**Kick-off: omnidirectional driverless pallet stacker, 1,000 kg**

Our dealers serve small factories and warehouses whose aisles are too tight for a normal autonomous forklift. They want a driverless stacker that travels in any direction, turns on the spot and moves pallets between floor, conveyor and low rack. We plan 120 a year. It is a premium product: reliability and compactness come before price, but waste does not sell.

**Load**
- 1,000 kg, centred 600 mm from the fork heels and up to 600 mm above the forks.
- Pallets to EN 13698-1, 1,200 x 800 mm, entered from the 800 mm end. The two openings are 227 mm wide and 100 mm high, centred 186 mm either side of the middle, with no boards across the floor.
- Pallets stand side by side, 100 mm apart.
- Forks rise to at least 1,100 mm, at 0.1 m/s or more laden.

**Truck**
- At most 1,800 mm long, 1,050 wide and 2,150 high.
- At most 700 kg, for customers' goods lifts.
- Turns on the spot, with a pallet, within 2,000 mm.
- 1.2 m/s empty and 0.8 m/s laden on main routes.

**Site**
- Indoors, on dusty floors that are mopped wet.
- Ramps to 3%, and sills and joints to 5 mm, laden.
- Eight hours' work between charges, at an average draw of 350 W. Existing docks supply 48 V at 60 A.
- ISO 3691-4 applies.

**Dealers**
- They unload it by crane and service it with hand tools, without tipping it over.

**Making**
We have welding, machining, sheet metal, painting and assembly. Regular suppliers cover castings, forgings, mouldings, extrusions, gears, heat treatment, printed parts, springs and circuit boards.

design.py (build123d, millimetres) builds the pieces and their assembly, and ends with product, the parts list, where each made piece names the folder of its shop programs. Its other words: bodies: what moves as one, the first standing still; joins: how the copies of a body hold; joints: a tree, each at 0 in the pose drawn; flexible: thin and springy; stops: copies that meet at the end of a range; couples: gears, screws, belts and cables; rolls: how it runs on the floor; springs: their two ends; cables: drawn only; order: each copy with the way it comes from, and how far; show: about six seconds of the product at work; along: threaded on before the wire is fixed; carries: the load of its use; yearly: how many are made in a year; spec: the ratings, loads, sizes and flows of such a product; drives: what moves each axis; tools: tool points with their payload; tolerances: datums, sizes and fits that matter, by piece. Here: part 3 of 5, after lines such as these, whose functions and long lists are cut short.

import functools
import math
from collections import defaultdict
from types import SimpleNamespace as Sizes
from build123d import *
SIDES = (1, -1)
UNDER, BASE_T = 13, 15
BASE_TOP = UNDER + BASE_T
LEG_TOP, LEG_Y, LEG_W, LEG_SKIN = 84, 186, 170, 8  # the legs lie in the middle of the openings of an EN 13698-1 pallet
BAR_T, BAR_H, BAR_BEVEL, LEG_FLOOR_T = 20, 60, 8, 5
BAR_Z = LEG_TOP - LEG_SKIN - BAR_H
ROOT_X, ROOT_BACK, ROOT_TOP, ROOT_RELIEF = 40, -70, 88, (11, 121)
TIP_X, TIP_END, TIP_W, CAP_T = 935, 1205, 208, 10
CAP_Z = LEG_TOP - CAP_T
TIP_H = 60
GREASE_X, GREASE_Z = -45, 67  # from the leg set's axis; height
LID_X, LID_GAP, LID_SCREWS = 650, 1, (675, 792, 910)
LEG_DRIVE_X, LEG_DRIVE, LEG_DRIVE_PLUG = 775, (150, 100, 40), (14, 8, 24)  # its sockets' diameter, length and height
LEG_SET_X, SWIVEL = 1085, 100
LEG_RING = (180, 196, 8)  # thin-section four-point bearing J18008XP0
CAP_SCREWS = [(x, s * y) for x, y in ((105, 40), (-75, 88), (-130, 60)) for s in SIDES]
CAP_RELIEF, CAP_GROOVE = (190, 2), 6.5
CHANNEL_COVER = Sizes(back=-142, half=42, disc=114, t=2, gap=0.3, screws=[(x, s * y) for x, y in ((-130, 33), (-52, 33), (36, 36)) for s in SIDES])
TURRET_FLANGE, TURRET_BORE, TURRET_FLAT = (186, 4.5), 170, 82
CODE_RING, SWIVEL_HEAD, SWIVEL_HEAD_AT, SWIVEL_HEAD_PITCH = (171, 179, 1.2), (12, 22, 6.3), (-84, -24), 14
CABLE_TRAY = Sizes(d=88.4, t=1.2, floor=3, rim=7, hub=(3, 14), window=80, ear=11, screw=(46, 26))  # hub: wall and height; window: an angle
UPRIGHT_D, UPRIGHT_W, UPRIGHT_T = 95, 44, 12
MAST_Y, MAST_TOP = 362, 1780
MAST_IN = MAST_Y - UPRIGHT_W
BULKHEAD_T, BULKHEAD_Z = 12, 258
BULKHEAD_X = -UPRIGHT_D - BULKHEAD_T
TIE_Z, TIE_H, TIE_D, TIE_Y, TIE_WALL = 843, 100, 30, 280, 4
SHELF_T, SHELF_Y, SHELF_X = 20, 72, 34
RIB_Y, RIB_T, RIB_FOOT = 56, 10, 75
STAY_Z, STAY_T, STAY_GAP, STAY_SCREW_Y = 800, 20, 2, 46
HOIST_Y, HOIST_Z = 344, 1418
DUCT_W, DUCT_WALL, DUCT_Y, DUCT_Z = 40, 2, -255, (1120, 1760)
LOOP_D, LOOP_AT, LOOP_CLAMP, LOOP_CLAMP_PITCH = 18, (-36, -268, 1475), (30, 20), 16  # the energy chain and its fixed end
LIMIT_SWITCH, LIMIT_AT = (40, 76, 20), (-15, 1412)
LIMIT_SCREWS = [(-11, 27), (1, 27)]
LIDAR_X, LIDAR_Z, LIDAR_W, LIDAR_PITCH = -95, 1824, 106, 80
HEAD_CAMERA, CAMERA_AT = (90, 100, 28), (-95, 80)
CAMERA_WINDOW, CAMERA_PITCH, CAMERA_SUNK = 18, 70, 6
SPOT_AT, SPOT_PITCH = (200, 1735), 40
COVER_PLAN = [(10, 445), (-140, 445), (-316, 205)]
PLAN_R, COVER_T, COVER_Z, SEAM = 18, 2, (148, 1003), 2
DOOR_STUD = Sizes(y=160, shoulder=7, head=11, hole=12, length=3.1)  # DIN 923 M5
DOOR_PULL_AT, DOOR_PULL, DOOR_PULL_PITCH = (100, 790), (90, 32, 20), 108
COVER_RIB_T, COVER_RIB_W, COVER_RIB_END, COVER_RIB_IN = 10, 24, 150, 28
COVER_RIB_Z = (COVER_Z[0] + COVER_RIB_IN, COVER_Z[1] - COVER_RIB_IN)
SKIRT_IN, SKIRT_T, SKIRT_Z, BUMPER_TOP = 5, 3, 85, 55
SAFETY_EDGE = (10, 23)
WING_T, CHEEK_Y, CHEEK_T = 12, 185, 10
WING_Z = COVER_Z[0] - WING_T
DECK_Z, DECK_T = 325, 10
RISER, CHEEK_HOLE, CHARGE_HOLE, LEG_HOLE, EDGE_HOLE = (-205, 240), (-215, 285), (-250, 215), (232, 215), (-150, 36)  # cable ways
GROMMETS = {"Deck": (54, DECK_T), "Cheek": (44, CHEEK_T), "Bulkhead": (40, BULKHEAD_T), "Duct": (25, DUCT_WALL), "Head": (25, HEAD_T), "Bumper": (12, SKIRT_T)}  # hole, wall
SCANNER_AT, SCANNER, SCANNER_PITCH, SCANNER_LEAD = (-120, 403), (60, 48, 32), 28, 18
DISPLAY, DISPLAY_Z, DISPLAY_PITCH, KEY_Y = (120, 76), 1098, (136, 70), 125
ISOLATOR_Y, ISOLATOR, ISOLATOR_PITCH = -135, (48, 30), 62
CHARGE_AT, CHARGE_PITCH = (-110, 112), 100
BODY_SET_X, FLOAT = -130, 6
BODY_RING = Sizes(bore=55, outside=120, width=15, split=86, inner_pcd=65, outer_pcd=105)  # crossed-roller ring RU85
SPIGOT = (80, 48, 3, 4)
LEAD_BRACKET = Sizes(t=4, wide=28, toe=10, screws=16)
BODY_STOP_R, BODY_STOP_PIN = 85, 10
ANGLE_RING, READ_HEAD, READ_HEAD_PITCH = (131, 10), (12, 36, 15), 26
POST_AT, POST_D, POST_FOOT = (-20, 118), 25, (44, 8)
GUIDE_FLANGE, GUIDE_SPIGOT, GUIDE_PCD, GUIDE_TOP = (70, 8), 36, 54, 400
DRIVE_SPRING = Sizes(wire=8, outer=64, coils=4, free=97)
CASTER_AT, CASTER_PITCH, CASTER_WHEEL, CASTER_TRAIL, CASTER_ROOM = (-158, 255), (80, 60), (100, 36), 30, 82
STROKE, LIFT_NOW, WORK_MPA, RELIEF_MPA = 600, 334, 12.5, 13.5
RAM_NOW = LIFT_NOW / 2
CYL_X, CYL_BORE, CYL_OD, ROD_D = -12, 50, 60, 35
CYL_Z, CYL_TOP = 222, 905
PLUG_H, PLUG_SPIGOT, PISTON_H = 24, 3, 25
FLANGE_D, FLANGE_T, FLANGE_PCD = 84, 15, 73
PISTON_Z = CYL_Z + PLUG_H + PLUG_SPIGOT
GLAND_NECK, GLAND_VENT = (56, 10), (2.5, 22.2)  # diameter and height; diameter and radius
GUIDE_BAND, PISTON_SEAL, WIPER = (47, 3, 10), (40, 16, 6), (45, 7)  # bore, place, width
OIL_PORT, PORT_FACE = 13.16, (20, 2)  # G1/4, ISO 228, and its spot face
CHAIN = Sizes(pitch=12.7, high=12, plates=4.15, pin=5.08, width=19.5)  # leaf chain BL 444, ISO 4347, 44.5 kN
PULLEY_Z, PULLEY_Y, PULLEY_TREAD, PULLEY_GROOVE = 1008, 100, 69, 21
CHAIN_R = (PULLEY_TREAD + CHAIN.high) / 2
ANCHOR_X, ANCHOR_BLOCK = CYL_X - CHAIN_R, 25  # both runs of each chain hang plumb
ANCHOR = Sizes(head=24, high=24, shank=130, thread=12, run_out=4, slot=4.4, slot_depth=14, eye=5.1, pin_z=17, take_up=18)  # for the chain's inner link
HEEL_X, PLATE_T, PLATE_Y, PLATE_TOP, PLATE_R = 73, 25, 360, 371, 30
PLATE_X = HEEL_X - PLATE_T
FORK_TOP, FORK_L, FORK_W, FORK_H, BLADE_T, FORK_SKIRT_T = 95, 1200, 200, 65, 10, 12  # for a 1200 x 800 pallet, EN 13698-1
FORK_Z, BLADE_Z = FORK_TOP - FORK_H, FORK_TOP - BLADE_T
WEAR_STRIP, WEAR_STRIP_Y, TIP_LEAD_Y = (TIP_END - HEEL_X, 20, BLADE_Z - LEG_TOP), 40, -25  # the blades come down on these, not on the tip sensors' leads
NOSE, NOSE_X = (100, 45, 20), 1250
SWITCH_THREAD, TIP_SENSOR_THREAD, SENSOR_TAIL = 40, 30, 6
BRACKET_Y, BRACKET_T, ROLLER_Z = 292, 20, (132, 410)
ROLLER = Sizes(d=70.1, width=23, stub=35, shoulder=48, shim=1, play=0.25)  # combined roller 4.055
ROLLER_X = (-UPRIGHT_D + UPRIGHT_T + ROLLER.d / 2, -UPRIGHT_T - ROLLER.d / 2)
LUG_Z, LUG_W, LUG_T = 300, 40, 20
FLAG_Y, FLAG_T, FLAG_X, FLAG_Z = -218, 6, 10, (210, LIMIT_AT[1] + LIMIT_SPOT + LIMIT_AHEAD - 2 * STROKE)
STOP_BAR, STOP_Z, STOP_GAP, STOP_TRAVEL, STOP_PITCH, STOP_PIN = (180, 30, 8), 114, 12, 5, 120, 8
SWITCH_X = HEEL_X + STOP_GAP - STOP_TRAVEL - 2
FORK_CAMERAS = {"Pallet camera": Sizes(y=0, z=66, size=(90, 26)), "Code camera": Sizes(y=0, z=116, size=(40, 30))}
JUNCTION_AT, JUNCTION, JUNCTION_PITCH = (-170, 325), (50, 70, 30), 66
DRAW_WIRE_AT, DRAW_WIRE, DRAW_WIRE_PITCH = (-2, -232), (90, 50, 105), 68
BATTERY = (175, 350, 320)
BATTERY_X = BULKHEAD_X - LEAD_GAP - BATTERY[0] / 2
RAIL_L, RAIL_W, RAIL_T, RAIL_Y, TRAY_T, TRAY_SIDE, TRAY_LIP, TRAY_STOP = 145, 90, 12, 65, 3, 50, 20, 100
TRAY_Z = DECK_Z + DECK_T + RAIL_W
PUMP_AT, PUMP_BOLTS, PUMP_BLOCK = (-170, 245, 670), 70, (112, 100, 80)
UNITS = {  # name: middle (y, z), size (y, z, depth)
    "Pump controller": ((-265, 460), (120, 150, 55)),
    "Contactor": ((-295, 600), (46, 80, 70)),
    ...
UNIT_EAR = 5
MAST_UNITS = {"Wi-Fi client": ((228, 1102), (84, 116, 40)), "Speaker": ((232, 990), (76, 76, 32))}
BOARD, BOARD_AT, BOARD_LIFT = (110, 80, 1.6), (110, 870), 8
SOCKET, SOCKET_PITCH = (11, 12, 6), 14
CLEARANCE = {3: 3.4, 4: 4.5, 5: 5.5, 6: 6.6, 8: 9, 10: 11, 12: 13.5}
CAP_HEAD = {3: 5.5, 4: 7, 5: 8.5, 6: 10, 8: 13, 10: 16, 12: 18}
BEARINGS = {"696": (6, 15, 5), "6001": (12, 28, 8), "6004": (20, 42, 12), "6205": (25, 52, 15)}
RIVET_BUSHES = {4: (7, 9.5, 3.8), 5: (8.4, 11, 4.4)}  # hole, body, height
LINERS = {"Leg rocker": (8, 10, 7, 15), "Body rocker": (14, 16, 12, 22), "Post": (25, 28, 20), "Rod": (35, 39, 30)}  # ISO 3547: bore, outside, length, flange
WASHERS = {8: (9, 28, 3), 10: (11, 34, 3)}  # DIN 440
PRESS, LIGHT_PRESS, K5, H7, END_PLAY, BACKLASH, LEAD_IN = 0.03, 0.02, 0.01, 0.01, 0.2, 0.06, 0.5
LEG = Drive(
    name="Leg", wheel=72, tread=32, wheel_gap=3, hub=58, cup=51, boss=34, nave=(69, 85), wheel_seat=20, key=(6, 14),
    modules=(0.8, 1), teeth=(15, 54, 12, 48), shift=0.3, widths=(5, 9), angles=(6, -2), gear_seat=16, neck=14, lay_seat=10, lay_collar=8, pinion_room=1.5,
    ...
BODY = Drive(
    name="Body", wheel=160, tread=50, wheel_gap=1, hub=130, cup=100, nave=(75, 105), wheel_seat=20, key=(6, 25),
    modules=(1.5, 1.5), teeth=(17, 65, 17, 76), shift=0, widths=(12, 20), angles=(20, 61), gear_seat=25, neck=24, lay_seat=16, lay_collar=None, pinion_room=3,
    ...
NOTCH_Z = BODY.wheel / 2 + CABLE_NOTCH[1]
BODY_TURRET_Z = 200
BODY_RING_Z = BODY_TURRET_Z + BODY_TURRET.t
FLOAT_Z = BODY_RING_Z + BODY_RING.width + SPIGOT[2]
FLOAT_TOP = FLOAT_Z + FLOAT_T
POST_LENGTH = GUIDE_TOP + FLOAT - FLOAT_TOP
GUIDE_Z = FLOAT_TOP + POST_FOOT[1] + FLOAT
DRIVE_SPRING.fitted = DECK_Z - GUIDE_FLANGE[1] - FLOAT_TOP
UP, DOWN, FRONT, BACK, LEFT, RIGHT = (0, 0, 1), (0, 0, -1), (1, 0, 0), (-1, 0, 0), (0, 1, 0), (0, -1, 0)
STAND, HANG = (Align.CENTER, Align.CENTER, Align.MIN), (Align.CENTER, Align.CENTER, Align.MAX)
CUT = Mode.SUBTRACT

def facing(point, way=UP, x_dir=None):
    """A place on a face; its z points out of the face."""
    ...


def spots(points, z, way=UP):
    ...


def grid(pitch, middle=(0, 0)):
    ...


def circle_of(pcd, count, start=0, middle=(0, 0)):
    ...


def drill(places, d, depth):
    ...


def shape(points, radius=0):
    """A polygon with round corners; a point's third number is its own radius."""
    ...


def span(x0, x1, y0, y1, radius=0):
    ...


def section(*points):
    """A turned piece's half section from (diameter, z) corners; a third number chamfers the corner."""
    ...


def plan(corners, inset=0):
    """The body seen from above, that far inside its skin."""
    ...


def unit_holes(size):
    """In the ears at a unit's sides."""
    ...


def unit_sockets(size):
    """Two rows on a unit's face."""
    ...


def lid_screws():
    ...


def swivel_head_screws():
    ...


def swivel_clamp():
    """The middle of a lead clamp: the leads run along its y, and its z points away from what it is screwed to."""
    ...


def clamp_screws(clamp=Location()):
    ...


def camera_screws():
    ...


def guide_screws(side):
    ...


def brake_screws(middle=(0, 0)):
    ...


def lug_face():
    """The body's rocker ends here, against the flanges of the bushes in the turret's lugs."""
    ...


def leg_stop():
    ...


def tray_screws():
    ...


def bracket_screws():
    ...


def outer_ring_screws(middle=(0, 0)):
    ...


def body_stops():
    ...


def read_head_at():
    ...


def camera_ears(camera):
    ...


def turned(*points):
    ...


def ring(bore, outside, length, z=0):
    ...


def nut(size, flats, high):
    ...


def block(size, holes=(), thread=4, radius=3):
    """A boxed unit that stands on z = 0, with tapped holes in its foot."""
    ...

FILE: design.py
def unit(name):
    """A unit of the electrical plate, with the sockets or terminals on its face and its fins."""
    wide, high, deep = size = {**UNITS, **MAST_UNITS}[name][1]
    with BuildPart() as part:
        add(block(size))
        with Locations(*spots(unit_holes(size), UNIT_EAR)):
            Box(12.2, 14, deep, align=STAND, mode=CUT)
        drill(spots(unit_holes(size), UNIT_EAR), CLEARANCE[4], UNIT_EAR)
        if name == "Speaker":
            drill([Pos(0, 0, deep)], wide - 28, 3)
        elif name in ("Contactor", "Pre-charge relay", "Main fuse", "Control fuse"):
            with Locations(*[(0, s * (high / 2 - 12), deep) for s in SIDES]):
                Cylinder(7, 6, align=STAND)
        elif name != "Wi-Fi client":
            with Locations(*unit_sockets(size)):
                Box(*SOCKET, align=STAND)
            with Locations((0, 0, deep)), GridLocations(14, 0, int(wide / 14) - 2, 1):
                Box(6, high - 44, 4, align=HANG, mode=CUT)
    return part.part


def leg_drive_socket(end, y):
    return Vector(end * (LEG_DRIVE[0] / 2 + LEG_DRIVE_PLUG[1]), y, LEG_DRIVE_PLUG[2])


def leg_drive():
    """Sealed. Supply and signals plug into its back end, the servos and the read head into its front."""
    with BuildPart() as part:
        add(block(LEG_DRIVE))
        with Locations(*spots(unit_holes(LEG_DRIVE), UNIT_EAR)):
            Box(12.2, 14, LEG_DRIVE[2], align=STAND, mode=CUT)
        drill(spots(unit_holes(LEG_DRIVE), UNIT_EAR), CLEARANCE[4], UNIT_EAR)
        with Locations(*[facing(leg_drive_socket(end, y), (end, 0, 0)) for end, y in ((-1, 18), (-1, -18), (1, 18), (1, -18), (1, -38))]):
            Cylinder(LEG_DRIVE_PLUG[0] / 2, LEG_DRIVE_PLUG[1] + 1, align=HANG)
    return part.part


def caster_plate():
    with BuildPart() as part:
        with BuildSketch():
            RectangleRounded(CASTER_PITCH[0] + 20, CASTER_PITCH[1] + 20, 8)
        extrude(amount=-5)
        Cylinder(32, 12, align=HANG)
        Cylinder(8, 22, align=HANG)
        drill(spots(grid(CASTER_PITCH), 0), CLEARANCE[8], 5)
    return part.part


def caster_fork():
    wide, axle = CASTER_WHEEL[1], CASTER_WHEEL[0] / 2 - WING_Z
    with BuildPart() as part:
        with Locations((0, 0, -12.1)):
            Cylinder(33, 12, align=HANG)
        leg = shape([(22, -20), (-24, -20), (-CASTER_TRAIL - 18, axle - 16, 12), (-CASTER_TRAIL + 12, axle - 16, 12)])
        for y in (wide / 2 + 4.2, -wide / 2 - 0.2):
            extrude(Plane.XZ.offset(-y) * leg, 4, dir=RIGHT)
        with Locations(facing((-CASTER_TRAIL, 0, axle), LEFT)):
            Cylinder(6, wide + 9)
        drill([Pos(0, 0, -12)], 16.1, 10.1)
    return part.part


def caster_wheel():
    d, wide = CASTER_WHEEL
    return turned((12.1, -wide / 2), (d, -wide / 2, 3), (d, wide / 2, 3), (12.1, wide / 2))


def roller_stub():
    """z = 0 is the bracket's outer face."""
    r, start, web = ROLLER, MAST_IN + 4 - BRACKET_Y - BRACKET_T, MAST_Y - UPRIGHT_T - BRACKET_Y - BRACKET_T
    with BuildPart() as part:
        revolve(section((0, 0.5 - BRACKET_T), (r.stub - 0.04, 0.5 - BRACKET_T, 1), (r.stub - 0.04, r.shim), (r.shoulder, r.shim), (r.shoulder, start - 0.1), (40, start - 0.1),
                        (40, start + r.width + 0.1), (44, start + r.width + 0.1), (44, web - 3), (20, web - 3), (20, web - r.play, 1), (0, web - r.play)), Axis.Z)
        drill([facing((0, 0, 0.5 - BRACKET_T), DOWN)], 10, 22)
    return part.part


def roller():
    start = MAST_IN + 4 - BRACKET_Y - BRACKET_T
    return turned((40.1, start), (ROLLER.d - 0.1, start, 2), (ROLLER.d - 0.1, start + ROLLER.width, 2), (40.1, start + ROLLER.width))


def hoist_ring():
    """A weld-on swivel lifting point; its link hangs toward -y."""
    with BuildPart() as part:
        revolve(section((0, 0), (34, 0, 4), (34, 14, 3), (26, 16), (26, 38, 5), (0, 38)), Axis.Z)
        path = Edge.make_ellipse(18, 42, Plane(origin=(0, -40, 27)))
        sweep(Face(Wire.make_circle(5, Plane(origin=path @ 0, z_dir=path % 0))), path)
    return part.part


def end_link():
    """The chain's last inner link, with the pin that joins it to the next; its free eye lies on the y axis."""
    with BuildPart() as part:
        with BuildSketch(Plane.XZ) as plate:
            with Locations((0, CHAIN.pitch / 2)):
                SlotCenterToCenter(CHAIN.pitch, CHAIN.high, rotation=90)
            Circle(CHAIN.pin / 2 + 0.02, mode=CUT)
        extrude(amount=1.5 * CHAIN.plates, both=True)
        Box(2 * CHAIN.high, CHAIN.plates, 4 * CHAIN.pitch, mode=CUT)
        with Locations(facing((0, 0, CHAIN.pitch), LEFT)):
            Cylinder(CHAIN.pin / 2, CHAIN.width)
    return part.part


def anchor_pin():
    """Its head bears on z = 0; a DIN 6799 clip sits in the groove."""
    d, groove = CHAIN.pin, -ANCHOR.head - 0.1
    return turned((0, groove - 2.8), (d, groove - 2.8, LEAD_IN), (d, groove - 0.8), (4, groove - 0.8), (4, groove), (d, groove), (d, 0), (9, 0), (9, 2, LEAD_IN), (0, 2))


def breather():
    return turned((0, -5), (5, -5, LEAD_IN), (5, 0), (8, 0), (8, 4), (6.5, 4), (5, 10), (0, 10))


def door_stud():
    stud = DOOR_STUD
    with BuildPart() as part:
        revolve(section((0, -7), (5, -7, LEAD_IN), (5, 0), (stud.shoulder, 0), (stud.shoulder, stud.length), (stud.head, stud.length), (stud.head, stud.length + 2.7, LEAD_IN), (0, stud.length + 2.7)), Axis.Z)
        with Locations((0, 0, stud.length + 2.7)):
            Box(stud.head, 1.2, 1.3, align=HANG, mode=CUT)
    return part.part


def door_pull():
    wide, high, deep = DOOR_PULL
    with BuildPart() as part:
        with BuildSketch():
            RectangleRounded(DOOR_PULL_PITCH + 16, high + 12, 5)
        extrude(amount=3)
        with BuildSketch():
            RectangleRounded(wide, high, 4)
        extrude(amount=-deep)
        with BuildSketch(Plane.XY.offset(3)):
            RectangleRounded(wide - 5, high - 5, 2)
        extrude(amount=-deep - 0.5, mode=CUT)
        drill(spots([(s * DOOR_PULL_PITCH / 2, 0) for s in SIDES], 3), CLEARANCE[4], 3)
    return part.part


def scanner():
    wide, high, _ = SCANNER
    with BuildPart() as part:
        with BuildSketch():
            RectangleRounded(wide, wide, 10)
        extrude(amount=-high)
        drill(spots([(s * SCANNER_PITCH / 2, 0) for s in SIDES], 0), 4, 10)
    return part.part


def scanner_window():
    _, high, hood = SCANNER
    return turned((0, -high), (52, -high), (44, -high - hood, 3), (0, -high - hood))


def lidar():
    with BuildPart() as part:
        add(block((LIDAR_W, LIDAR_W, 42), grid((LIDAR_PITCH, LIDAR_PITCH)), 5, 14))
        revolve(section((0, 40), (102, 40), (98, 50), (84, 58), (0, 58)), Axis.Z)
    return part.part


def lidar_window():
    return turned((0, 58), (78, 58), (78, 116, 6), (0, 116))


def panel_part(behind, *head):
    """A part for a 22 mm panel hole: the panel's face is z = 0, the thread lies behind it."""
    return turned((0, -behind), (22, -behind), (22, 0), *head)


def eared(size, pitch, hole, ear=3):
    """A unit that stands on z = 0 on a foot with two holes."""
    with BuildPart() as part:
        with BuildSketch():
            RectangleRounded(pitch + 16, size[1], 3)
        extrude(amount=ear)
        add(block(size))
        drill(spots([(s * pitch / 2, 0) for s in SIDES], ear), CLEARANCE[hole], ear)
    return part.part


def draw_wire_encoder():
    long, wide, high = DRAW_WIRE
    with BuildPart() as part:
        add(eared((DRAW_WIRE_PITCH - 18, wide, high - 40), DRAW_WIRE_PITCH, 6, 4))
        with Locations(facing((0, 0, high - 45), LEFT)):
            Cylinder(25, wide - 6)
        with Locations((0, 0, high - 45)):
            add(block((long - 42, wide - 10, 45), radius=12))
    return part.part


def junction_box():
    return eared(JUNCTION, JUNCTION_PITCH, 4)


def fork_camera(name):
    camera = FORK_CAMERAS[name]
    wide, high = camera.size
    with BuildPart() as part:
        add(eared((wide, high, 6), wide + 24, 4))
        with BuildSketch():
            RectangleRounded(wide, high, 3)
        extrude(amount=2 - PLATE_T)
        drill(spots([(-28, 0), (0, 0), (28, 0)] if wide > 60 else [(0, 0)], 6), 14, 2)
    return part.part


def obstacle_camera():
    """Its top lies on z = 0. The lenses in its slanted edge look down and away from the forks."""
    long, _, high = HEAD_CAMERA
    screws = spots([(x - CAMERA_AT[0], y - CAMERA_AT[1]) for x, y in camera_screws()], -high, DOWN)
    with BuildPart() as part:
        Box(*HEAD_CAMERA, align=HANG)
        chamfer(part.edges().filter_by(Axis.Y).group_by(Axis.Z)[0].sort_by(Axis.X)[0], CAMERA_WINDOW)
        fillet(part.edges().filter_by(Axis.Z).group_by(Axis.X)[-1], 6)
        drill([facing(((CAMERA_WINDOW - long) / 2, y, CAMERA_WINDOW / 2 - high), (-1, 0, -1)) for y in (-32, 0, 32)], 14, 2)
        drill(screws, CLEARANCE[5], high)
        drill(screws, CAP_HEAD[5] + 1, CAMERA_SUNK)
    return part.part


def spot_lamp():
    with BuildPart() as part:
        extrude(span(-SPOT_PITCH / 2 - 9, SPOT_PITCH / 2 + 9, -25, 37, 4), 3)
        with Locations((0, -4, 0)):
            Box(24, 24, 34, align=STAND)
        with Locations(Pos(0, -10, 44) * Rot(50, 0, 0)):
            Cylinder(28, 44)
        drill(spots([(s * SPOT_PITCH / 2, 28) for s in SIDES], 3), CLEARANCE[5], 3)
    return part.part


def limit_switch():
    with BuildPart() as part:
        add(block(LIMIT_SWITCH))
        holes = spots([(-u, v) for u, v in LIMIT_SCREWS], LIMIT_SWITCH[2])
        drill(holes, CLEARANCE[4], LIMIT_SWITCH[2])
        drill(holes, CAP_HEAD[4] + 1, 4)
    return part.part


def m12_sensor(length):
    """Its face is z = 0."""
    return turned((0, -length - SENSOR_TAIL), (8, -length - SENSOR_TAIL), (8, -length), (12, -length), (12, 0, 0.5), (0, 0))


def display():
    with BuildPart() as part:
        with BuildSketch():
            RectangleRounded(DISPLAY_PITCH[0] + 14, DISPLAY[1] + 18, 5)
        extrude(amount=4)
        with BuildSketch():
            RectangleRounded(*DISPLAY, 2)
        extrude(amount=-28)
        with Locations((0, 0, 4)):
            Box(DISPLAY[0] - 12, DISPLAY[1] - 10, 1, align=HANG, mode=CUT)
        drill(spots(grid(DISPLAY_PITCH), 4), CLEARANCE[4], 4)
    return part.part


def isolator():
    d, behind = ISOLATOR
    with BuildPart() as part:
        add(eared((d, d + 8, 6), ISOLATOR_PITCH, 4, 4))
        Cylinder(d / 2, behind, align=HANG)
        Cylinder(d / 2 - 4, 12, align=STAND)
        Box(10, d - 4, 26, align=STAND)
        with Locations(*[(s * d / 4, 0, -behind) for s in SIDES]):
            Cylinder(5, 8, align=HANG)
    return part.part


def charging_block():
    with BuildPart() as part:
        add(eared((CHARGE_PITCH - 16, 40, 10), CHARGE_PITCH, 5, 5))
        drill(spots([(s * CHARGE_PITCH / 5, 0) for s in SIDES], 10), 8, 10)
    return part.part


def charging_pad():
    with BuildPart() as part:
        Box(CHARGE_PITCH / 3, 30, 3, align=STAND)
        Cylinder(4, 20, align=HANG)
    return part.part


def battery():
    """Both its grips face the door."""
    with BuildPart() as part:
        add(block(BATTERY, radius=6))
        fillet(part.edges().group_by(Axis.Z)[0], 4)
        Box(BATTERY[0], 2 * RAIL_Y + 30, 4, align=STAND, mode=CUT)
        with Locations(*[(-40, y, BATTERY[2]) for y in (-140, -100)]):
            Cylinder(10, 14, align=STAND)
        with Locations(*[(-BATTERY[0] / 2, s * 105, BATTERY[2] / 2) for s in SIDES]):
            Box(60, 110, 40, mode=CUT)
    return part.part


def valve_block():
    """Gear pump with check, relief and lowering valves. The origin is the tank's axis."""
    deep, wide, high = PUMP_BLOCK
    face = BULKHEAD_X - PUMP_AT[0]
    with BuildPart() as part:
        extrude(span(face - deep, face, -wide / 2, wide / 2, 4), high)
        with Locations(facing((20, wide / 2, high / 2), LEFT)):
            Cylinder(18, 44, align=STAND)
        with Locations(facing((face - deep, -20, high / 2), BACK)):
            Cylinder(10, 16, align=STAND)
        drill([facing((face, s * PUMP_BOLTS / 2, high / 2), FRONT) for s in SIDES], 10, 20)
        drill([facing((face, 0, high / 2), FRONT)], OIL_PORT, 14)
    return part.part


def hose_fitting():
    """A G1/4 stud, ISO 1179-2, with its seal in the collar, a hexagon and a hose tail."""
    with BuildPart() as part:
        revolve(section((6, -10), (OIL_PORT, -10, 0.5), (OIL_PORT, 0), (18.9, 0), (18.9, 2), (16, 2), (16, 26), (6, 26)), Axis.Z)
        with Locations((0, 0, 10)):
            add(nut(6, 19, 8))
    return part.part


def safety_edge():
    with BuildPart() as part:
        with BuildSketch():
            add(plan(COVER_PLAN, -SAFETY_EDGE[0]))
            add(plan(COVER_PLAN), mode=CUT)
            add(span(COVER_PLAN[0][0] - PLAN_R, 2 * ROOT_X, -2 * MAST_Y, 2 * MAST_Y), mode=CUT)
        extrude(amount=SAFETY_EDGE[1])
    return part.part


def board_post():
    with BuildPart() as part:
        add(nut(3, 5.5, BOARD_LIFT))
        with Locations((0, 0, 1)):
            Cylinder(1.5, 6, align=HANG)
    return part.part


def pump_motor():
    top = PUMP_BLOCK[2] + 185
    with BuildPart() as part:
        revolve(section((0, PUMP_BLOCK[2]), (96, PUMP_BLOCK[2]), (96, PUMP_BLOCK[2] + 12), (114, PUMP_BLOCK[2] + 12), (114, top, 8), (0, top)), Axis.Z)
        with Locations((-20, -20, top), (10, -30, top)):
            Cylinder(6, 12, align=STAND)
    return part.part


def oil_tank():
    return turned((0, -250), (122, -250, 15), (122, -14, 6), (96, -14), (96, 0), (0, 0))


def lip_seal(d):
    """As sold: the lip is smaller than the shaft, the rubber case larger than its seat."""
    return ring(BEARINGS[d.outer][0] - 0.8, d.seal[0] + 0.2, d.seal[1])


def grommet(wall):
    hole, t = GROMMETS[wall]
    bore, lip = hole - 2 * min(3, hole / 4), hole + min(4, hole / 8)
    return turned((bore, 2), (lip, 2, 0.8), (lip, 0), (hole, 0), (hole, -t), (lip, -t), (lip, -t - 2, 1), (bore, -t - 2))


def rivet_bush(size, sheet):
    """Its shank lies in the sheet, above z = 0, and its body behind."""
    hole, body, high = RIVET_BUSHES[size]
    return turned((size, -high), (body, -high, LEAD_IN), (body, 0), (hole + 2 * LIGHT_PRESS, 0), (hole + 2 * LIGHT_PRESS, sheet), (size, sheet))


def wear_strip():
    with BuildPart() as part:
        Box(*WEAR_STRIP, align=(Align.MIN, Align.CENTER, Align.MAX))
    return part.part


def loop_clamp():
    """The energy chain's end bracket; it stands on the hanger, on z = 0."""
    reach = DUCT_Y + DUCT_W / 2 - LOOP_AT[1]
    with BuildPart() as part:
        add(block((*LOOP_CLAMP, reach + LOOP_D / 2 + 4), [(s * LOOP_CLAMP_PITCH / 2, 0) for s in SIDES]))
        drill([facing((0, LOOP_CLAMP[1] / 2, reach), LEFT)], LOOP_D, LOOP_CLAMP[1])
    return part.part


# ---------------------------------------------------------------- where each copy goes, in the order of assembly

PLACES, BODIES, JOINS = defaultdict(list), defaultdict(list), []
JOINTS, COUPLES, STOPS, SPRINGS, DRIVES, WHEELS = [], [], [], [], [], []
STANDARDS = {"Cap": "ISO4762", "Button": "ISO7380", "Countersunk": "ISO10642", "Set": "ISO4026"}
SCREWS = {}


def xyz(vector):
    return [round(v, 3) for v in Vector(vector)]


def point_of(place, point=(0, 0, 0)):
    return xyz((place * Pos(point)).position)


def way_of(place, way=UP):
    return [round(v, 6) for v in (place * Pos(way)).position - place.position]


def join(how, copy, *others):
    JOINS.extend([copy, other, how] for other in others)


def hinge(name, on, place, **more):
    JOINTS.append({"name": name, "type": "hinge", "on": on, "moves": name, "at": point_of(place), "axis": way_of(place), **more})


def slide(name, on, at, axis, travel, **more):
    JOINTS.append({"name": name, "type": "slide", "on": on, "moves": name, "at": xyz(at), "axis": axis, "range": travel, **more})


class Bench:
    """Where a group is put together. Places and ways are given in its frame, and copies belong to its body unless another is named."""

    def __init__(self, name, body="frame", frame=Location()):
        self.name, self.body, self.frame, self.steps = name, body, frame, []

    def add(self, piece, place, body=None):
        PLACES[piece].append(self.frame * place)
        BODIES[body or self.body].append(f"{piece}-{len(PLACES[piece])}")
        return BODIES[body or self.body][-1]

    def step(self, copies, way=None, travel=None, **how):
        if way:
            how.update({"from": way_of(self.frame, way), "travel": travel})
        self.steps.append({"put": copies, **how})

    def fit(self, piece, place, way=None, travel=None, body=None, **how):
        copy = self.add(piece, place, body)
        self.step([copy], way, travel, **how)
        return copy

    def fit_unit(self, parts, place, way, travel, **how):
        """The parts of one bought unit, as (piece, body)."""
        copies = [self.add(piece, place, body) for piece, body in parts]
        self.step(copies, way, travel, **how)
        return copies

    def weld(self, piece, place, way, travel, *to):
        copy = self.fit(piece, place, way, travel)
        join("weld", copy, *to)
        return copy

    def screws(self, kind, size, length, places, body=None, travel=None):
        piece = f"{kind} screw M{size}x{length}, thread lock"
        SCREWS[piece] = f"{STANDARDS[kind]} M{size}x{length}"
        ways = defaultdict(list)
        for place in places:
            ways[tuple(way_of(place))].append(self.add(piece, place, body))
        for way, copies in ways.items():
            self.step(copies, way, travel or length + 2)
        return [copy for copies in ways.values() for copy in copies]

    def bearing(self, name, place, way, travel, inner=None, outer=None):
        return self.fit_unit([(f"Bearing {name} inner ring", inner), (f"Bearing {name} outer ring", outer)], place, way, travel)

    def liner(self, name, place, way, housing):
        join("press", self.fit(f"{name} bush", place, way, LINERS[name][2] + 3), housing)

    def seen_from(self, frame, body):
        """The same bench, with places given in another frame."""
        view = Bench(self.name, body, frame)
        view.steps = self.steps
        return view

    def bushes(self, size, thickness, places, sheet):
        """Rivet bushes for screws that stand at these places on the sheet's face."""
        copies = [self.add(f"Rivet bush M{size} for {thickness} mm", place * Pos(0, 0, -thickness)) for place in places]
        self.step(copies, way_of(places[0], DOWN), thickness + 4)
        join("press", sheet, *copies)  # the shank is also riveted over

    def grommet(self, wall, place, sheet):
        join("snap", self.fit(f"{wall} grommet", place, way_of(place), GROMMETS[wall][1] + 4), sheet)

    def unit(self, name, place, size, travel=30):
        self.fit(name, place, way_of(place), travel)
        self.screws("Button", 4, 10, [place * p for p in spots(unit_holes(size), UNIT_EAR)], travel=size[2])

    def panel_part(self, piece, place, thickness, behind):
        copy = self.fit(piece, place, way_of(place), behind + 2)
        self.fit("Panel nut", place * Pos(0, 0, -thickness - 4), way_of(place, DOWN), behind)
        return copy

    def take(self, group, way=None, travel=None, **how):
        self.steps.append({"group": group.name, "steps": group.steps})
        self.step(["@" + group.name], way, travel, **how)


def level(z, side=1, thickness=0):
    """A level plate; on the other side it is turned over."""
    return Pos(0, 0, z) if side > 0 else Pos(0, 0, z + thickness) * Rot(180, 0, 0)


def lengthwise(y, side, thickness, x=0, z=0):
    """An upright plate along x whose inner face is that far from the middle."""
    return facing((x, side * y + thickness * (side > 0), z), RIGHT, FRONT)


def crosswise(x, y=0, z=0):
    """An upright plate across the truck whose back is at x."""
    return facing((x, y, z), FRONT, LEFT)


def backward(x, y, z):
    return facing((x, y, z), BACK, RIGHT)


def side_name(side):
    return "left" if side > 0 else "right"


def gear_at(centre, z, angle, count=None):
    """A tooth toward the angle; with the count of teeth, a gap away from it."""
    return Pos(centre.X, centre.Y, z) * Rot(0, 0, angle + (180 + 180 / count if count else 0))


def fit_servo(half, d, name, rocker):
    motor, group = f"{name} motor", Bench(f"{name} servo group", half.body, half.frame)
    case, rotor = group.fit_unit([(f"{d.name} servo", None), (f"{d.name} servo shaft", motor)], Pos(d.motor.X, d.motor.Y, d.flange), None, None)
    pinion = group.fit(f"{d.name} pinion", gear_at(d.motor, d.first - 0.5, d.pinion_angle), UP, 30, motor)
    join("glue", pinion, rotor)  # the key takes the torque, and retaining compound holds it on
    half.take(group, DOWN, 2 * d.split + 30)
    half.screws("Countersunk", *d.motor_screw, spots(d.motor_screws, d.split))
    for x, y in d.dowels:
        join("press", half.fit(f"Dowel {d.dowel[0]}x{d.dowel[1]}", Pos(x, y, d.split - d.dowel[1] / 2), UP, 20), rocker)
    return case, rotor, pinion


def fit_brake(half, d, motor, housing):
    """On the free end of the servo's shaft, outside the gearbox, over the housing's two low screws."""
    brake, place = d.brake, Pos(d.motor.X, d.motor.Y, d.brake.seat)
    half.screws("Cap", *d.low_screw[:2], spots(d.low_screws, brake.seat - d.low_screw[2]), travel=d.face)
    join("press", half.fit(f"{d.name} lip seal", place * Pos(0, 0, -brake.seal[1]), UP, brake.length), housing)
    half.fit_unit([(f"{d.name} brake", None), (f"{d.name} brake disc", motor)], place, UP, d.face)
    half.screws("Cap", 3, 35, spots(brake_screws(d.motor), brake.seat + brake.length))

def fit_lead_clamp(bench, place):
    for half in (Rot(0, 180, 0), Pos()):
        bench.fit("Lead clamp", place * half, way_of(place), 20)
    bench.screws("Cap", 4, 20, clamp_screws(place))


def fit_gearbox(half, d, name, case, rotor, pinion):
    """Both shafts get their gears and bearings under the press, and go in together by hand. The box is filled with grease and shut with liquid gasket."""
    wheel, lay, motor = (f"{name} {part}" for part in ("wheel", "lay shaft", "motor"))
    train, layshaft, rim = (Bench(f"{name} {group}", body, half.frame) for group, body in (("gear train", wheel), ("lay group", lay), ("wheel group", wheel)))
    reach = d.nave[1]

    axle = train.fit(f"{d.name} axle", Pos())
    gear = train.fit(f"{d.name} wheel gear", gear_at(Vector(), d.second, d.angles[0]), DOWN, reach)
    seats = ((d.inner, d.split - BEARINGS[d.inner][2], DOWN), (d.outer, d.bearing, UP))
    join("press", axle, gear, *[train.bearing(size, Pos(0, 0, z), way, reach, outer=half.body)[0] for size, z, way in seats])
    lay_shaft = layshaft.fit(f"{d.name} lay shaft", gear_at(d.lay, 0, d.angles[0], d.teeth[2]))
    lay_gear = layshaft.fit(f"{d.name} lay gear", gear_at(d.lay, d.first, d.angles[1]), DOWN, reach)
    seats = ((d.split - BEARINGS[d.lay_bearing][2], DOWN), (d.floor, UP))
    join("press", lay_shaft, lay_gear, *[layshaft.bearing(d.lay_bearing, Pos(d.lay.X, d.lay.Y, z), way, reach, outer=half.body)[0] for z, way in seats])
    train.take(layshaft, tuple(d.lay.normalized()), d.lay.length + 10)
    half.take(train, UP, reach)
    housing = half.fit(f"{d.name} gear housing", Pos(), UP, reach)
    half.screws("Cap", *d.screw[:2], spots(d.screws, d.face - d.screw[2]))
    if d.brake:
        fit_brake(half, d, motor, housing)
    if d.snout:
        half.fit("Hub spacer", Pos(0, 0, d.lip), UP, d.tread, wheel)
    else:
        join("press", half.fit(f"{d.name} lip seal", Pos(0, 0, d.face - d.seal[1]), UP, d.tread + 10), housing)
    half.fit(f"{d.name} key", Pos(), FRONT, 20, wheel)
    hub = rim.fit(f"{d.name} hub", Pos())
    tread = rim.fit(f"{d.name} tyre", Pos(0, 0, d.rim), UP, d.tread + 15)
    join("glue", tread, hub)  # a wheel maker casts the tyre on the primed hub
    half.take(rim, UP, d.tread + 15)
    half.fit("Washer M8", Pos(0, 0, d.nave[1]), UP, d.tread, wheel)
    half.screws("Button", 8, 16, [Pos(0, 0, d.nave[1] + WASHERS[8][2])], wheel)

    for joint, centre, z in ((wheel, Vector(), d.rim + d.tread / 2), (lay, d.lay, d.second), (motor, d.motor, d.flange)):
        hinge(joint, half.body, facing(point_of(half.frame, (centre.X, centre.Y, z)), LEFT))
    COUPLES.append({"follows": lay, "drive": wheel, "ratio": -d.teeth[3] / d.teeth[2], "between": [lay_shaft, gear]})
    COUPLES.append({"follows": motor, "drive": lay, "ratio": -d.teeth[1] / d.teeth[0], "between": [pinion, lay_gear]})
    rated = 0.95 * d.torque * d.ratio
    DRIVES.append({"joint": wheel, "by": [case, rotor], "rated": round(rated, 1), "peak": round(rated * d.amps[1] / d.amps[0], 1), "speed": round(math.degrees(1500 / (d.wheel / 2))), "brake": True})
    WHEELS.append([wheel, tread])
    return housing


def half_frame(d, x, y, side=-1):
    return Pos(x, y, d.wheel / 2) * Rot(0, 0, 180 * (side > 0)) * Rot(90, 0, 0)


def fit_halves(bench, d, name, x, y, rocker):
    """Both servos go on first, since each lies beside the other half's wheel."""
    halves = {s: bench.seen_from(half_frame(d, x, y, s), f"{name} rocker") for s in SIDES}
    servos = {s: fit_servo(halves[s], d, f"{name} {side_name(s)}", rocker) for s in SIDES}
    return {s: fit_gearbox(halves[s], d, f"{name} {side_name(s)}", *servos[s]) for s in SIDES}


def rocker_pin(d, x, y, end):
    return facing((x + end * (d.pin_end - d.pin[1]), y, d.pivot_z), (end, 0, 0))


def hang_rocker(d, name, x, y, turret, housings):
    """The floor sets its angle, so that both wheels bear alike."""
    hinge(f"{name} rocker", f"{name} swivel", facing((x, y, d.pivot_z), FRONT), range=[-d.rock, d.rock], holds_by="load")
    STOPS.extend({"joint": f"{name} rocker", "at": s * d.rock, "between": [housings[s], turret]} for s in SIDES)


def weld_frame(truck):
    """MAG fillet welds, in a jig; the legs' bars and floors are welded right through at the root. The tips' seats are finished beforehand, and their play takes up the welds' pull."""
    base = truck.fit("Base plate", level(UNDER))
    uprights, tips, cheeks, wings = {}, {}, {}, {}
    for s in SIDES:
        y = s * LEG_Y
        root = truck.weld("Leg root", level(BASE_TOP, s, ROOT_TOP - BASE_TOP), UP, 100, base)
        bars = [truck.weld("Leg bar", facing((ROOT_X, y + k * (LEG_W - BAR_T) / 2, BAR_Z), RIGHT, FRONT), UP, 100, root, base) for k in SIDES]
        floor = truck.weld("Leg floor", Pos(ROOT_X, y, BAR_Z), UP, 100, base, *bars)
        tips[s] = truck.weld("Tip housing", Pos(LEG_SET_X, y, CAP_Z - TIP_H), FRONT, 50, floor, *bars)
        truck.weld("Leg top", Pos(ROOT_X, y, LEG_TOP - LEG_SKIN), UP, 50, root, *bars)
        uprights[s] = truck.weld(f"{side_name(s).title()} upright", Pos(-UPRIGHT_D / 2, s * MAST_Y, ROOT_TOP), UP, 50, root)
        truck.weld("Hoist ring", crosswise(0, s * HOIST_Y, HOIST_Z), FRONT, 20, uprights[s])
    bulkhead = truck.weld("Bulkhead", crosswise(BULKHEAD_X), BACK, 50, *uprights.values())
    truck.weld("Top tie", crosswise(BULKHEAD_X), BACK, 50, *uprights.values())
    shelf = truck.weld("Cylinder shelf", Pos(CYL_X, 0, BULKHEAD_Z), FRONT, 150, bulkhead)
    tie = truck.weld("Cross tie", Pos(TIE_D / 2 - UPRIGHT_D, 0, TIE_Z + TIE_H / 2), FRONT, 150, bulkhead)
    for s in SIDES:
        truck.weld("Anchor block", Pos(ANCHOR_X, s * PULLEY_Y, TIE_Z), FRONT, 100, tie)
    ribs = [truck.weld("Shelf rib", lengthwise(RIB_Y, s, RIB_T, -UPRIGHT_D, BULKHEAD_Z + SHELF_T), FRONT, 150, bulkhead, shelf, tie) for s in SIDES]
    truck.weld("Cylinder stay", Pos(CYL_X, 0, STAY_Z), FRONT, 150, bulkhead, *ribs)
    bumper = truck.fit("Bumper band", level(BASE_TOP), path=[[0, 0, 62], [-360, 0, 0]])
    join("weld", bumper, base)
    for s in SIDES:
        cheeks[s] = truck.weld("Cheek", lengthwise(CHEEK_Y, s, CHEEK_T), UP, 900, base, bulkhead)
        wings[s] = truck.weld("Wing", level(WING_Z, s, WING_T), (0, s, 0), 280, cheeks[s], uprights[s])
        truck.weld("Foot cheek", level(SKIRT_Z, s, COVER_Z[0] - 1 - SKIRT_Z), (0, s, 0), 100, wings[s])
        for z in COVER_RIB_Z:
            truck.weld("Cover rib", level(z - COVER_RIB_T / 2, s, COVER_RIB_T), (0, s, 0) if z > DECK_Z else BACK, 350, uprights[s], *[cheeks[s]] * (z < DECK_Z))
    skirt = truck.weld("Skirt", level(SKIRT_Z), BACK, 150, *wings.values())
    deck = truck.weld("Deck", level(DECK_Z), BACK, 250, bulkhead, *cheeks.values())
    for s in SIDES:
        truck.weld("Battery rail", Pos(BATTERY_X, s * RAIL_Y, TRAY_Z - RAIL_W / 2), UP, 50, deck)
    return Sizes(base=base, tips=tips, bulkhead=bulkhead, cheek=cheeks[-1], deck=deck, skirt=skirt, bumper=bumper)


def line_frame(truck, frame):
    """What goes into the coated frame before any cable does."""
    back = COVER_PLAN[2][0] + SKIRT_IN
    truck.bushes(5, SKIRT_T, [backward(back, CHARGE_AT[0] + s * CHARGE_PITCH / 2, CHARGE_AT[1]) for s in SIDES], frame.skirt)
    truck.grommet("Bumper", backward(back, *EDGE_HOLE), frame.bumper)
    for s in SIDES:
        truck.grommet("Deck", Pos(RISER[0], s * RISER[1], DECK_Z + DECK_T), frame.deck)
        truck.grommet("Bulkhead", crosswise(-UPRIGHT_D, s * LEG_HOLE[0], LEG_HOLE[1]), frame.bulkhead)
    for x, z in (CHEEK_HOLE, CHARGE_HOLE):
        truck.grommet("Cheek", facing((x, -CHEEK_Y - CHEEK_T, z), RIGHT), frame.cheek)


def fit_legs(truck, frame):
    for s in SIDES:
        name, y = f"{side_name(s)} leg", s * LEG_Y
        here, tray_z = Pos(LEG_SET_X, y, 0), LEG.wheel / 2 + LEG.top
        bench, lid = Bench(f"{name} set", f"{name} swivel"), Bench(f"{name} cover", "frame", here * level(LEG_TOP - CHANNEL_COVER.t))
        axle = bench.seen_from(here, f"{name} rocker")
        rocker = bench.fit("Leg rocker", half_frame(LEG, LEG_SET_X, y), body=axle.body)
        for k in SIDES:
            axle.liner("Leg rocker", facing((k * (TURRET_FLAT - END_PLAY), 0, LEG.pivot_z), (-k, 0, 0)), (k, 0, 0), rocker)
        housings = fit_halves(bench, LEG, name, LEG_SET_X, y, rocker)
        axle.fit("Cable tray", level(tray_z), UP, 20)
        axle.screws("Cap", 3, 6, spots(tray_screws(), tray_z + CABLE_TRAY.t))
        top = Bench(f"{name} turret group", bench.body, here)
        turret = top.fit("Leg turret", level(CAP_Z))
        stop = top.fit("Dowel 6x16", Pos(leg_stop()) * level(CAP_Z + CAP_GROOVE - 16.5), UP, 20)
        bench.take(top, UP, 30)
        join("press", turret, stop, *[bench.fit("Hardened dowel 8x16", rocker_pin(LEG, LEG_SET_X, y, k), (k, 0, 0), 25) for k in SIDES])
        inner, outer = bench.fit_unit([("Leg ring inner race", None), ("Leg ring outer race", "frame")], here * level(CAP_Z - LEG_RING[2]), UP, 25)
        join("glue", turret, inner)  # medium-strength retaining compound; the truck's weight goes through the turret's flange and the cap
        join("glue", bench.fit("Leg code ring", here * level(CAP_Z), UP, 15), turret)
        join("glue", outer, frame.tips[s])
        truck.take(bench, UP, 100)
        cap = truck.fit("Tip cap", here * level(CAP_Z), UP, 30)
        truck.screws("Countersunk", 8, 25, [here * p for p in spots(CAP_SCREWS, LEG_TOP)])
        truck.fit("Cable drum", here * level(CAP_Z), UP, 20)
        lid.fit("Channel cover", Pos())
        lid.fit("Leg read head", facing((*SWIVEL_HEAD_AT, 0), DOWN, FRONT), DOWN, 15)
        lid.screws("Countersunk", 3, 6, spots(swivel_head_screws(), CHANNEL_COVER.t))
        truck.take(lid, UP, 20)
        truck.screws("Countersunk", 3, 6, [here * p for p in spots(CHANNEL_COVER.screws, LEG_TOP)])
        truck.screws("Set", 6, 10, [facing((LEG_SET_X + GREASE_X, y + k * TIP_W / 2, GREASE_Z), (0, k, 0)) for k in SIDES])
        truck.unit("Leg drive", Pos(LEG_DRIVE_X, y, BAR_Z + LEG_FLOOR_T), LEG_DRIVE, 80)
        truck.fit("Leg lid", Pos(LID_X, y, LEG_TOP - LEG_SKIN), UP, 15)
        truck.screws("Countersunk", 5, 16, spots([(LID_X + u, y + v) for u, v in lid_screws()], LEG_TOP))
        hinge(bench.body, "frame", here * level(CAP_Z - LEG_RING[2] / 2), range=[-SWIVEL, SWIVEL])  # its two wheels turn and hold it, by their difference in speed
        STOPS.extend({"joint": bench.body, "at": k * SWIVEL, "between": [stop, cap]} for k in SIDES)
        hang_rocker(LEG, name, LEG_SET_X, y, turret, housings)


def fit_body_set(truck):
    here = Pos(BODY_SET_X, 0, 0)
    bench, top = Bench("body set", "body swivel"), Bench("floating frame", "float", here)
    turret = bench.fit("Body turret", here * Pos(0, 0, BODY_TURRET_Z))
    for k in SIDES:
        bench.liner("Body rocker", here * facing((k * (lug_face() + END_PLAY), 0, BODY.pivot_z), (k, 0, 0)), (-k, 0, 0), turret)
    rocker = bench.fit("Body rocker", half_frame(BODY, BODY_SET_X, 0), DOWN, 50, "body rocker")
    join("press", rocker, *[bench.fit("Hardened dowel 14x36", rocker_pin(BODY, BODY_SET_X, 0, k), (k, 0, 0), 130, "body rocker") for k in SIDES])
    housings = fit_halves(bench, BODY, "body", BODY_SET_X, 0, rocker)
    axle = bench.seen_from(Location(), "body rocker")
    axle.fit("Lead bracket", here * level(NOTCH_Z), UP, 50)
    axle.screws("Cap", 4, 12, [here * p for p in spots(bracket_screws(), NOTCH_Z + LEAD_BRACKET.t)], travel=90)
    fit_lead_clamp(axle, swivel_clamp())
    stop = bench.fit("Hardened dowel 10x26", here * Pos(-BODY_STOP_R, 0, BODY_TURRET_Z + 0.5), UP, 30)
    join("press", stop, turret)
    bench.fit_unit([("Body ring inner race", "float"), ("Body ring outer race", None)], here * Pos(0, 0, BODY_RING_Z), UP, 40)
    bench.screws("Cap", 5, 20, spots(outer_ring_screws((BODY_SET_X, 0)), BODY_RING_Z + BODY_RING.width - 5.5))
    join("glue", bench.fit("Angle ring", here * Pos(0, 0, BODY_RING_Z), UP, 40), turret)
    bench.fit("Ring spigot", here * Pos(0, 0, FLOAT_Z - SPIGOT[2]), UP, 25, "float")

    plate = top.fit("Floating plate", level(FLOAT_Z))
    for k, at in zip(SIDES, body_stops()):
        end = top.fit("Hardened dowel 10x26", Pos(at.X, at.Y, FLOAT_TOP - 26.5), UP, 30)
        join("press", end, plate)
        STOPS.append({"joint": "body swivel", "at": -k * SWIVEL, "between": [stop, end]})
    top.fit("Angle read head", facing((*read_head_at(), FLOAT_Z), DOWN, FRONT), DOWN, 20)
    top.screws("Cap", 4, 20, spots([(read_head_at()[0], s * READ_HEAD_PITCH / 2) for s in SIDES], FLOAT_TOP))
    posts = [(POST_AT[0], s * POST_AT[1]) for s in SIDES]
    post = [top.fit("Guide post", Pos(*at, FLOAT_TOP), UP, 20) for at in posts]
    top.screws("Countersunk", 12, 30, spots(posts, FLOAT_Z, DOWN))
    bench.take(top, UP, 40)
    bench.screws("Cap", 5, 30, spots(circle_of(BODY_RING.inner_pcd, 8, 0, (BODY_SET_X, 0)), FLOAT_TOP), "float")
    for s, (x, y) in zip(SIDES, posts):
        spring = bench.fit("Drive spring", here * Pos(x, y, FLOAT_TOP), UP, POST_LENGTH + 5, "float")
        SPRINGS.append({"copy": spring, "from": ["float", [BODY_SET_X + x, y, FLOAT_TOP]], "to": ["frame", [BODY_SET_X + x, y, FLOAT_TOP + DRIVE_SPRING.fitted]]})
        guide = Bench(f"{side_name(s)} guide", "frame", here * Pos(x, y, 0))
        bush = guide.fit("Guide sleeve", level(DECK_Z))
        guide.liner("Post", level(GUIDE_Z + LEAD_IN), DOWN, bush)
        guide.liner("Post", level(GUIDE_TOP - LEAD_IN - LINERS["Post"][2]), UP, bush)
        truck.take(guide, DOWN, GUIDE_TOP - DECK_Z + 5)
        truck.screws("Cap", 5, 16, spots(guide_screws(s), DECK_Z + DECK_T))
    truck.take(bench, DOWN, GUIDE_TOP + 20)
    for x, y in posts:
        washer = truck.fit("Washer M10", here * Pos(x, y, FLOAT_TOP + POST_LENGTH), UP, 20, "float")
    truck.screws("Button", 10, 20, spots([(BODY_SET_X + x, y) for x, y in posts], FLOAT_TOP + POST_LENGTH + WASHERS[10][2]), "float")
    slide("float", "frame", (BODY_SET_X + POST_AT[0], 0, DECK_Z), UP, [-FLOAT, FLOAT])
    STOPS.extend([{"joint": "float", "at": FLOAT, "between": [post[-1], bush]}, {"joint": "float", "at": -FLOAT, "between": [washer, bush]}])
    hinge("body swivel", "float", here * Pos(0, 0, BODY_RING_Z + BODY_RING.width / 2), range=[-SWIVEL, SWIVEL])  # steered by its wheels
    hang_rocker(BODY, "body", BODY_SET_X, 0, turret, housings)

    for s in SIDES:
        name, top = f"{side_name(s)} caster", Pos(CASTER_AT[0], s * CASTER_AT[1], WING_Z)
        axle = facing(point_of(top, (-CASTER_TRAIL, 0, CASTER_WHEEL[0] / 2 - WING_Z)), LEFT)
        parts = [truck.add("Caster plate", top), truck.add("Caster fork", top, name), truck.add("Caster wheel", axle, f"{name} wheel")]
        truck.step(parts, DOWN, 150)
        truck.screws("Button", 8, 16, [top * p for p in spots(grid(CASTER_PITCH), -5, DOWN)], travel=WING_Z)
        hinge(name, "frame", top * Pos(0, 0, -12))
        hinge(f"{name} wheel", name, axle)
        WHEELS.append([f"{name} wheel", parts[2]])


def fit_cylinder(truck):
    axis, foot, head = Pos(CYL_X, 0, 0), BULKHEAD_Z + SHELF_T, CYL_TOP - 2 * FLANGE_T
    barrel, ram = Bench("cylinder", "frame", axis), Bench("ram group", "ram", axis * Pos(0, 0, PISTON_Z + RAM_NOW))
    tube = barrel.fit("Cylinder tube", level(CYL_Z + PLUG_H))
    barrel.weld("Cylinder flange", level(foot), DOWN, 70, tube)
    barrel.weld("Cylinder flange", level(head), UP, 30, tube)
    base = barrel.weld("Cylinder base", level(CYL_Z), DOWN, 20, tube)
    piston = ram.fit("Piston", Pos())
    ram.fit("Piston seal", level(PISTON_SEAL[1]), in_place="opened")
    ram.fit("Guide band", level(GUIDE_BAND[1]), in_place="opened")
    rod = ram.fit("Piston rod", level(PISTON_H), UP, 30)  # screwed on with thread lock
    barrel.take(ram, UP, STROKE)
    top = Bench("gland group", "frame", axis * level(CYL_TOP - FLANGE_T))
    gland = top.fit("Gland", Pos())
    top.liner("Rod", level(FLANGE_T - LINERS["Rod"][2]), DOWN, gland)
    join("press", top.fit("Wiper", level(FLANGE_T + GLAND_NECK[1] - WIPER[1]), UP, 15), gland)
    top.fit("Breather", facing((0, -FLANGE_D / 2, FLANGE_T / 2), RIGHT), RIGHT, 10)
    barrel.take(top, UP, 300)
    barrel.screws("Cap", 6, 30, spots(circle_of(FLANGE_PCD, 4, 45), CYL_TOP))
    truck.take(barrel, path=[[0, 0, 60], [150, 0, 0]])
    truck.screws("Cap", 6, 30, spots(circle_of(FLANGE_PCD, 4, 45, (CYL_X, 0)), BULKHEAD_Z, DOWN))
    join("clamp", truck.fit("Cylinder clamp", Pos(CYL_X, 0, STAY_Z), FRONT, 60), tube)
    truck.screws("Cap", 8, 35, [facing((CYL_X + STAY_T, s * STAY_SCREW_Y, STAY_Z + STAY_T / 2), FRONT) for s in SIDES])
    truck.fit("Hose burst valve", facing((CYL_X, CYL_OD / 2 - PORT_FACE[1], CYL_Z + PLUG_H / 2), LEFT), LEFT, 20)
    slide("ram", "frame", (CYL_X, 0, CYL_TOP), UP, [-RAM_NOW, STROKE - RAM_NOW])
    STOPS.extend([{"joint": "ram", "at": -RAM_NOW, "between": [piston, base]}, {"joint": "ram", "at": STROKE - RAM_NOW, "between": [piston, gland]}])
    rated, peak = (round(math.pi * CYL_BORE**2 / 4 * pressure, -2) for pressure in (WORK_MPA, RELIEF_MPA))
    DRIVES.append({"joint": "ram", "by": [tube, rod], "rated": rated, "peak": peak, "speed": 57, "brake": True})  # the brake is the check valve, and weight lowers the ram


def fit_anchor(bench, x, y, top, bottom, take_up=0):
    """A chain anchor through a member. One that takes up the chain stands on its lock nut, a fixed one on its shoulder."""
    thin, full, head = 6, 10.8, top + take_up
    group = Bench(f"anchor {len(PLACES['Chain anchor']) + 1}", bench.body, bench.frame)
    group.fit("Chain anchor", Pos(x, y, head))
    if take_up:
        group.fit("Lock nut", Pos(x, y, top), DOWN, ANCHOR.shank)
    bench.take(group, UP, ANCHOR.shank + thin)
    bench.fit("Anchor nut", Pos(x, y, bottom - full), DOWN, bottom - head + ANCHOR.shank + 2)
    if not take_up:
        bench.fit("Lock nut", Pos(x, y, bottom - full - thin), DOWN, ANCHOR.shank - top + bottom)
    return Vector(point_of(bench.frame, (x, y, head + ANCHOR.pin_z)))


def fit_carriage(truck):
    """Welded and fitted out on the bench, then lowered into the mast from the top.
    The blades' heels are welded right through, backed from below and ground flush there; a fillet of 10 caps them, and is ground hollow out to both toes."""
    bench = Bench("carriage", "lift", Pos(0, 0, LIFT_NOW))
    plate, blades = bench.fit("Carriage plate", crosswise(PLATE_X)), {}
    for s in SIDES:
        y = s * LEG_Y
        bench.weld("Roller bracket", lengthwise(BRACKET_Y, s, BRACKET_T), BACK, 50, plate)
        bench.weld("Heel rib", lengthwise(LEG_Y - FORK_W / 2, s, FORK_SKIRT_T), BACK, 50, plate)
        bench.weld("Chain lug", Pos(CYL_X + CHAIN_R, s * PULLEY_Y, LUG_Z), BACK, 50, plate)
        blade = blades[s] = bench.weld("Fork blade", Pos(HEEL_X, y, BLADE_Z), FRONT, 50, plate)
        for k in SIDES:
            bench.weld("Fork skirt", Pos(0, y, 0) * lengthwise(FORK_W / 2 - FORK_SKIRT_T, k, FORK_SKIRT_T, HEEL_X, FORK_Z), DOWN, 80, plate, blade)
        bench.weld("Fork nose", crosswise(NOSE_X, y, BLADE_Z), DOWN, 50, blade)
    bench.weld("Carriage flag", lengthwise(-FLAG_Y, -1, FLAG_T), BACK, 50, plate)
    ends = {}
    for s in SIDES:
        y, out = s * LEG_Y, (0, s, 0)
        for k in SIDES:
            join("glue", bench.fit("Wear strip", Pos(HEEL_X, y + k * WEAR_STRIP_Y, BLADE_Z), DOWN, 70), blades[s])
        for x, z, which in zip(ROLLER_X, ROLLER_Z, ("lower", "upper")):
            name, place = f"{side_name(s)} {which} roller", facing((x, s * (BRACKET_Y + BRACKET_T), z), out)
            group = Bench(f"{name} group", "lift", bench.frame)
            _, roller = group.fit_unit([("Roller stub", None), ("Mast roller", name)], place, None, None)
            group.fit("Roller shim", place, (0, -s, 0), 25)
            bench.take(group, out, 30)
            inside = place * facing((0, 0, -BRACKET_T), DOWN)
            bench.fit("Roller washer", inside, (0, -s, 0), 10)
            bench.screws("Button", 10, 20, [inside * Pos(0, 0, 3)])
            hinge(name, "lift", bench.frame * place * Pos(0, 0, 20))
            COUPLES.append({"follows": name, "drive": "lift", "between": [roller, f"{side_name(s).title()} upright-1"], "friction": True})
        ends[s] = fit_anchor(bench, CYL_X + CHAIN_R, s * PULLEY_Y, LUG_Z + LUG_T, LUG_Z, ANCHOR.take_up)
        bench.fit("Pallet switch", facing((SWITCH_X, y, STOP_Z), FRONT), BACK, 50)
        bench.fit("Sensor nut", backward(PLATE_X, y, STOP_Z), BACK, 15)
        bench.fit("Fork tip sensor", facing((NOSE_X + NOSE[2], y, BLADE_Z - NOSE[1] / 2), FRONT), FRONT, 40)
        bench.fit("Sensor nut", backward(NOSE_X, y, BLADE_Z - NOSE[1] / 2), BACK, 20)
        name = f"{side_name(s)} pallet stop"
        stop = Bench(f"{name} group", name, bench.frame)
        stop.fit("Pallet stop", crosswise(HEEL_X + STOP_GAP, y, STOP_Z))
        for k in SIDES:
            at = y + k * STOP_PITCH / 2
            guide = stop.fit("Stop pin", crosswise(HEEL_X + STOP_GAP, at, STOP_Z), BACK, 15)
            stop.screws("Countersunk", 4, 16, [crosswise(HEEL_X + STOP_GAP + STOP_BAR[2], at, STOP_Z)])
            spring = stop.fit("Stop spring", crosswise(HEEL_X, at, STOP_Z), BACK, 40)
            SPRINGS.append({"copy": spring, "from": [name, point_of(bench.frame, (HEEL_X + STOP_GAP, at, STOP_Z))], "to": ["lift", point_of(bench.frame, (HEEL_X, at, STOP_Z))]})
        bench.take(stop, FRONT, 40)
        for k in SIDES:
            keeper = bench.fit("Stop clip", facing((PLATE_X - 0.75, y + k * STOP_PITCH / 2, STOP_Z), FRONT, DOWN), UP, 15, name)
            join("snap", keeper, f"Stop pin-{len(PLACES['Stop clip'])}")
        slide(name, "lift", point_of(bench.frame, (HEEL_X, y, STOP_Z)), FRONT, [-STOP_TRAVEL, 0])
        STOPS.extend([{"joint": name, "at": -STOP_TRAVEL, "between": [guide, plate]}, {"joint": name, "at": 0, "between": [keeper, plate]}])
    for name, camera in FORK_CAMERAS.items():
        bench.fit(name, crosswise(HEEL_X, camera.y, camera.z), FRONT, 30)
        bench.screws("Button", 4, 10, [crosswise(HEEL_X + 3, y, z) for y, z in camera_ears(camera)])
    box = backward(PLATE_X, *JUNCTION_AT)
    bench.fit("Junction box", box, BACK, 30)
    bench.screws("Button", 4, 10, [box * Pos(s * JUNCTION_PITCH / 2, 0, 3) for s in SIDES])
    truck.take(bench, UP, MAST_TOP - LIFT_NOW)
    slide("lift", "frame", (-UPRIGHT_D / 2, 0, LIFT_NOW + sum(ROLLER_Z) / 2), UP, [-LIFT_NOW, 2 * STROKE - LIFT_NOW])
    return ends
